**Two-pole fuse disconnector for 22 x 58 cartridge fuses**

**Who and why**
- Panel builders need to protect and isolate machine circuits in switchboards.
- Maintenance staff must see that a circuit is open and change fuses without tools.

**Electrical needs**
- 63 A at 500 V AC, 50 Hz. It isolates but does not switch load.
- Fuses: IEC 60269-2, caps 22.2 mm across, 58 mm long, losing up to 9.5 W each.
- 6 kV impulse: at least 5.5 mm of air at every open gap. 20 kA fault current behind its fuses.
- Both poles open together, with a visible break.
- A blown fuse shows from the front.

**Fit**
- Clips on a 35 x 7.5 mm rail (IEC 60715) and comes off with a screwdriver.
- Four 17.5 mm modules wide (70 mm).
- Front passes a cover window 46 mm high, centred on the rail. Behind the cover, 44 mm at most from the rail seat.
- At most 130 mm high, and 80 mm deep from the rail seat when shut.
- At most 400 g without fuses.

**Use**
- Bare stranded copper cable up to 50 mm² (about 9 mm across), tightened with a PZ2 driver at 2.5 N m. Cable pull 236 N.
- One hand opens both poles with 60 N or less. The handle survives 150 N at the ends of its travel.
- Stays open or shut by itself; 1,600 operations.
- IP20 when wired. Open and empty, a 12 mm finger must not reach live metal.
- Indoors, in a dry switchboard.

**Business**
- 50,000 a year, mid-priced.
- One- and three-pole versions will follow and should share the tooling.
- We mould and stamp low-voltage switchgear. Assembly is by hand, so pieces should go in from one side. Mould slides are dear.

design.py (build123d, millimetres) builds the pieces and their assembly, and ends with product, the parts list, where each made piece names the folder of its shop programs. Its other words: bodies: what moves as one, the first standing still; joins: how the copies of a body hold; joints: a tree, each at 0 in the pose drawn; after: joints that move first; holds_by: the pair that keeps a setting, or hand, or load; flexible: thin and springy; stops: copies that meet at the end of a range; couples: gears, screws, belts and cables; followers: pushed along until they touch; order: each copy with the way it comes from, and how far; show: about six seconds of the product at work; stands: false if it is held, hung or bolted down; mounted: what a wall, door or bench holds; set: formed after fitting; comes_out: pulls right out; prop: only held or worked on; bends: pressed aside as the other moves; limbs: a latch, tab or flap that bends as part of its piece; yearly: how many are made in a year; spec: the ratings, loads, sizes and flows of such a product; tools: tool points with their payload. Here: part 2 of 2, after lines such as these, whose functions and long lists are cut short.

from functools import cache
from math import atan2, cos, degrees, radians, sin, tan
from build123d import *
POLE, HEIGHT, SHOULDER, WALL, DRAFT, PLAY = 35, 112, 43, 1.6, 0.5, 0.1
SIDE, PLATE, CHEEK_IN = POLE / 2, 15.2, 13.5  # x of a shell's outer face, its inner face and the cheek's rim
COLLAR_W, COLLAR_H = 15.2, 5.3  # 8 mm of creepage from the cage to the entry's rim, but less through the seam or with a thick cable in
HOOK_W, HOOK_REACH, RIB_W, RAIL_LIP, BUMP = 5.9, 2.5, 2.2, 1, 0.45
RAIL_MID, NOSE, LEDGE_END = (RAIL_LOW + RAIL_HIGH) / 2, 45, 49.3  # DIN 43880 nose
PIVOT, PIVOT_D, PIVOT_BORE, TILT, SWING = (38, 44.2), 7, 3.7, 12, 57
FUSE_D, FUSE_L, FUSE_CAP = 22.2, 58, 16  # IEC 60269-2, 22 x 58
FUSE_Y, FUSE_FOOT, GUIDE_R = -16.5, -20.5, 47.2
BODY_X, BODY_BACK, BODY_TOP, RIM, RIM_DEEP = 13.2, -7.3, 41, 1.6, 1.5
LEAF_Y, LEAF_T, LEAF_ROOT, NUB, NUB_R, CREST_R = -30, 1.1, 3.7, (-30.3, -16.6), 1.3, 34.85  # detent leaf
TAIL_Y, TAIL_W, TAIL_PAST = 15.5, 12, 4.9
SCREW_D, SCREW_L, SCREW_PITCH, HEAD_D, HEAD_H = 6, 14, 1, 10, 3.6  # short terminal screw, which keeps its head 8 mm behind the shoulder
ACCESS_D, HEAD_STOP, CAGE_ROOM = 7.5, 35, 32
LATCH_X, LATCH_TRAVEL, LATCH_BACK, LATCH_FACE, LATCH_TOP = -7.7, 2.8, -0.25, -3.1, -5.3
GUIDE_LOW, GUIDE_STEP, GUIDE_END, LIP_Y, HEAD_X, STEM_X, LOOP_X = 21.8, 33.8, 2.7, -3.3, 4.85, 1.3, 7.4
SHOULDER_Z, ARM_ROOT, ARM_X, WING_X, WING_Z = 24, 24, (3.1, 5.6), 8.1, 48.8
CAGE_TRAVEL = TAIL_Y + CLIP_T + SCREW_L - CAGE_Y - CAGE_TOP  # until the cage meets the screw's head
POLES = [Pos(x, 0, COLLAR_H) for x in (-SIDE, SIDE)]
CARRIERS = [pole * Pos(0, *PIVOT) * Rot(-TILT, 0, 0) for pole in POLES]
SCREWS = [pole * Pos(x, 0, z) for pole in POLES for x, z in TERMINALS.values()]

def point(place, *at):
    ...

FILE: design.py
def terminal_steps(k, behind, along):
    steps = [{"put": [CLIPS[k - 1]]}, {"put": [f"Backing spring-{k}"], "from": behind, "travel": 40}, {"put": [f"Cage-{k}"], "from": along, "travel": 20},
             {"put": [f"Terminal screw-{k}"], "from": [0, 1, 0], "travel": 25}]
    return [{"group": f"terminal {k}", "steps": steps}, {"put": [f"@terminal {k}"], **FROM_RIGHT}]


def pole_steps(n):
    """The carrier is laid in open and swung shut."""
    board = [{"put": [f"Indicator board-{n}"]}, {"put": [f"Upper contact wire-{n}", f"Lower contact wire-{n}"], "from": [-v for v in FACING], "travel": 10}]
    loaded = [{"put": [f"Carrier-{n}"]}, {"group": f"indicator {n}", "steps": board}, {"put": [f"@indicator {n}"], "from": ALONG, "travel": 75},
              {"put": [f"Indicator cap-{n}"], "from": ALONG, "travel": 25}, {"put": [f"Lens-{n}"], "from": FACING, "travel": 22},
              {"put": [f"Fuse-{n}"], "from": ALONG, "travel": 80}]  # the user loads the fuse later, into the open carrier
    return [{"put": [f"Latch shell-{n}"]}, *terminal_steps(2 * n - 1, [0, -1, 0], [0, 0, 1]), *terminal_steps(2 * n, [0, 0, -1], [0, 0, -1]),
            {"group": f"carrier {n}", "steps": loaded}, {"put": [f"@carrier {n}"], "turn": {"at": point(CARRIERS[n - 1], 0, 0, 0), "axis": [-1, 0, 0], "angle": SWING}, **FROM_RIGHT},
            {"put": [f"Latch-{n}"], **FROM_RIGHT}, {"put": [f"Mating shell-{n}"], **FROM_RIGHT}, {"put": rivets(n), **FROM_RIGHT}]


def rivets(n):
    return [f"Long rivet-{3 * n - k}" for k in (2, 1, 0)] + [f"Short rivet-{n}"]


BOTH, FOUR, FROM_RIGHT = (1, 2), (1, 2, 3, 4), {"from": [1, 0, 0], "travel": 45}
ALONG, FACING = [0, sin(radians(TILT)), cos(radians(TILT))], [0, cos(radians(TILT)), -sin(radians(TILT))]
CLIPS = [f"{name} clip-{n}" for n in BOTH for name in ("Upper", "Lower")]
CARRIED = ("Carrier", "Indicator cap", "Lens", "Indicator board", "Upper contact wire", "Lower contact wire")
ARMS = [(n, f"{name} arm {n}", way, f"{shell} shell-{n}") for n in BOTH for name, way, shell in (("left", -1, "Latch"), ("right", 1, "Mating"))]
GREY, DARK = "#dcdfdd plastic", "#70767c plastic"
product = {
    "name": "Two-pole fuse disconnector 22x58",
    "yearly": 50000,
    "pieces": {
        "Latch shell": {"folder": "latch_shell", "material": "PA6-GF30 V0", "finish": GREY},
        "Mating shell": {"folder": "mating_shell", "material": "PA6-GF30 V0", "finish": GREY},
        "Latch": {"folder": "latch", "material": "acetal (POM)", "finish": "#e2301f plastic"},
        "Carrier": {"folder": "carrier", "material": "PBT-GF30 V0", "finish": DARK},
        "Indicator cap": {"folder": "indicator_cap", "material": "PA6 V0", "finish": DARK},
        "Lens": {"folder": "lens", "material": "PC V0", "finish": "clear red"},
        "Pole connector": {"folder": "pole_connector", "material": "PA6 V0", "finish": GREY},
        "Upper clip": {"folder": "upper_clip", "material": "copper ETP", "finish": "silver"},  # both clips are half-hard strip
        "Lower clip": {"folder": "lower_clip", "material": "copper ETP", "finish": "silver"},
        "Backing spring": {"folder": "backing_spring", "material": "stainless spring steel 301", "finish": "stainless steel", "flexible": True},
        "Cage": {"folder": "cage", "material": "steel DC01", "finish": "zinc steel"},
        "Indicator board": {"folder": "indicator_board", "material": "FR4", "finish": "green"},
        "Upper contact wire": {"folder": "upper_contact_wire", "material": "phosphor bronze", "finish": "tin", "flexible": True},
        "Lower contact wire": {"folder": "lower_contact_wire", "material": "phosphor bronze", "finish": "tin", "flexible": True},
        "Tie pin": {"folder": "tie_pin", "material": "stainless steel 304", "finish": "stainless steel"},
        "Terminal screw": {"bought": "cheese head terminal screw M6 x 14, head 3.6 mm high, cross recess PZ2, 8.8 zinc-plated", "material": "steel", "finish": "zinc steel", "grams": 4.5,
                           "threads": [{"male": True, "d": SCREW_D, "pitch": SCREW_PITCH, "from": [0, 0, 0], "to": [0, 0, -SCREW_L]}]},
        "Long rivet": {"bought": "tubular rivet 4 x 0.5 x 35, DIN 7340, nickel-plated brass", "material": "brass", "finish": "nickel", "grams": 1.7, "set": True},
        "Short rivet": {"bought": "tubular rivet 4 x 0.5 x 25, DIN 7340, nickel-plated brass", "material": "brass", "finish": "nickel", "grams": 1.2, "set": True},
        "Fuse": {"bought": "cylindrical fuse 22x58 gG 63 A 500 V", "material": "ceramic", "finish": "nickel", "grams": 58, "prop": True},
    },
    "bodies": {
        "housing": [f"{name} shell-{n}" for n in BOTH for name in ("Latch", "Mating")],
        "carriers": [f"{name}-{n}" for n in BOTH for name in CARRIED] + ["Tie pin-1"],
        **{f"fuse {n}": [f"Fuse-{n}"] for n in BOTH},
        **{f"latch {n}": [f"Latch-{n}"] for n in BOTH},
        **{f"screw {k}": [f"Terminal screw-{k}"] for k in FOUR},
        **{f"cage {k}": [f"Cage-{k}"] for k in FOUR},
    },
    "joins": [
        *[[rivet, f"{name} shell-{n}", "stake"] for n in BOTH for rivet in rivets(n) for name in ("Latch", "Mating")],
        *[[f"Pole connector-{k}", shell, "snap"] for k in (1, 2, 3) for shell in ("Mating shell-1", "Latch shell-2")],
        *[[f"Backing spring-{k}", clip, "clamp"] for k, clip in zip(FOUR, CLIPS)],
        *[[f"{name}-{n}", f"Carrier-{n}", "snap"] for n in BOTH for name in ("Indicator cap", "Lens")],
        *[[f"{name} contact wire-{n}", f"Indicator board-{n}", "solder"] for n in BOTH for name in ("Upper", "Lower")],
        *[["Tie pin-1", f"Carrier-{n}", "press"] for n in BOTH],
    ],
    "joints": [
        {"name": "swing", "type": "hinge", "on": "housing", "moves": "carriers", "at": point(CARRIERS[0], 0, 0, 0), "axis": [-1, 0, 0], "range": [0, SWING],
         "holds_by": ["Carrier-1", "Latch shell-1"]},  # the leaf snaps over a ridge at each end; the jaws wipe in contact grease
        *[{"name": f"fuse {n}", "type": "slide", "on": "carriers", "moves": f"fuse {n}", "at": point(place, 0, FUSE_Y, 0), "axis": ALONG, "range": [0, FUSE_L + 4], "after": {"swing": SWING}, "comes_out": True,
           "holds_by": [f"Upper contact wire-{n}", f"Fuse-{n}"]} for n, place in zip(BOTH, CARRIERS)],  # both contact wires press the fuse against the tube's back
        *[{"name": f"latch {n}", "type": "slide", "on": "housing", "moves": f"latch {n}", "at": point(pole, LATCH_X, LATCH_FACE / 2, GUIDE_STEP), "axis": [0, 0, -1], "range": [0, LATCH_TRAVEL]}
          for n, pole in zip(BOTH, POLES)],
        *[{"name": f"screw {k}", "type": "hinge", "on": "housing", "moves": f"screw {k}", "at": point(place, 0, CAGE_ROOM, 0), "axis": [0, -1, 0], "range": [0, 360 * CAGE_TRAVEL / SCREW_PITCH]}
          for k, place in zip(FOUR, SCREWS)],
        *[{"name": f"cage {k}", "type": "slide", "on": "housing", "moves": f"cage {k}", "at": point(place, 0, TAIL_Y, 0), "axis": [0, 1, 0], "range": [0, CAGE_TRAVEL]} for k, place in zip(FOUR, SCREWS)],
    ],
    "couples": [{"follows": f"cage {k}", "drive": f"screw {k}", "ratio": SCREW_PITCH / 360, "between": [f"Cage-{k}", f"Terminal screw-{k}"]} for k in FOUR],
    "limbs": [
        *[{"name": name, "of": f"Latch-{n}", "box": [[min(way * 2.15, way * 9), LATCH_FACE - PLAY, ARM_ROOT + 0.3], [max(way * 2.15, way * 9), 0, WING_Z - 1]],
           "at": point(POLES[n - 1], LATCH_X + way * sum(ARM_X) / 2, LATCH_FACE / 2, ARM_ROOT + 0.3), "axis": [0, -way, 0], "range": [0, 4.7]} for n, name, way, _ in ARMS],
        *[{"name": f"detent {n}", "of": f"Carrier-{n}", "box": [[-BODY_X, LEAF_Y - 3, NUB[1] - 2], [BODY_X, LEAF_Y + LEAF_T + 0.5, LEAF_ROOT - 0.7]],
           "at": point(place, 0, LEAF_Y + LEAF_T / 2, LEAF_ROOT - 0.7), "axis": [1, 0, 0], "range": [0, 3.6]} for n, place in zip(BOTH, CARRIERS)],
    ],
    "followers": [
        *[{"joint": name, "between": [name, shell], "toward": -1} for n, name, _, shell in ARMS],
        *[{"joint": f"detent {n}", "between": [f"detent {n}", f"Latch shell-{n}"], "toward": -1} for n in BOTH],
    ],
    "bends": [[f"{name} contact wire-{n}", f"Fuse-{n}"] for n in BOTH for name in ("Upper", "Lower")],
    "stops": [
        *[{"joint": "swing", "at": at, "between": ["Carrier-1", "Mating shell-1"]} for at in (0, SWING)],
        *[{"joint": f"fuse {n}", "at": 0, "between": [f"Fuse-{n}", f"Carrier-{n}"]} for n in BOTH],
        *[{"joint": f"latch {n}", "at": at, "between": [f"Latch-{n}", f"Latch shell-{n}"]} for n in BOTH for at in (0, LATCH_TRAVEL)],
        *[{"joint": f"cage {k}", "at": at, "between": [f"Cage-{k}", other]} for k in FOUR for at, other in ((0, f"Latch shell-{(k + 1) // 2}"), (CAGE_TRAVEL, f"Terminal screw-{k}"))],
    ],
    "order": [
        *pole_steps(1),
        {"put": [f"Pole connector-{k}" for k in (1, 2, 3)], **FROM_RIGHT},
        {"put": ["Tie pin-1"], **FROM_RIGHT},
        {"group": "second pole", "steps": pole_steps(2)}, {"put": ["@second pole"], **FROM_RIGHT},
    ],
    "show": [
        {"move": {f"screw {k}": 720 for k in FOUR}, "seconds": 0.8}, {"light": True, "seconds": 0.7}, {"light": False, "move": {"swing": SWING}, "seconds": 1.2},
        {"move": {"fuse 1": FUSE_L + 4}, "seconds": 1}, {"move": {"fuse 1": 0}, "seconds": 1}, {"move": {"swing": 0}, "seconds": 1.2},
        {"move": {"latch 1": LATCH_TRAVEL, "latch 2": LATCH_TRAVEL}, "seconds": 0.6}, {"move": {"latch 1": 0, "latch 2": 0}, "seconds": 0.3},
        {"move": {f"screw {k}": 0 for k in FOUR}, "seconds": 0.8},
    ],
    "stands": False,
    "mounted": [f"{name} shell-{n}" for n in BOTH for name in ("Latch", "Mating")],
    "spec": {
        "volts": 500, "amps": 63, "hz": 50, "ka": 20, "bil_kv": 6, "watts_lost": 19, "ip": 20, "grams": 350, "size": [2 * POLE, 74.5, HEIGHT + 2 * COLLAR_H],
        "mates": [*[[f"Latch shell-{n}", "DIN foot", point(pole, HOOK_W - SIDE - 0.5, 0, RAIL_MID), [0, -1, 0]] for n, pole in zip(BOTH, POLES)],
                  *[[f"Upper clip-{n}", "holder 22x58"] for n in BOTH]],
        "loads": [{"on": "Upper clip-1", "newtons": 236, "way": [0, 0, 1], "at": point(SCREWS[0], 0, TAIL_Y, 0)}, {"joint": "swing", "newtons": 150}, {"joint": "screw 1", "newton_metres": 2.5}],
        "swap": {"pull": [0, sin(radians(TILT + SWING)), cos(radians(TILT + SWING))], "grip": "Carrier-1", "release": "swing", "live": False, "tools": False},
    },
}
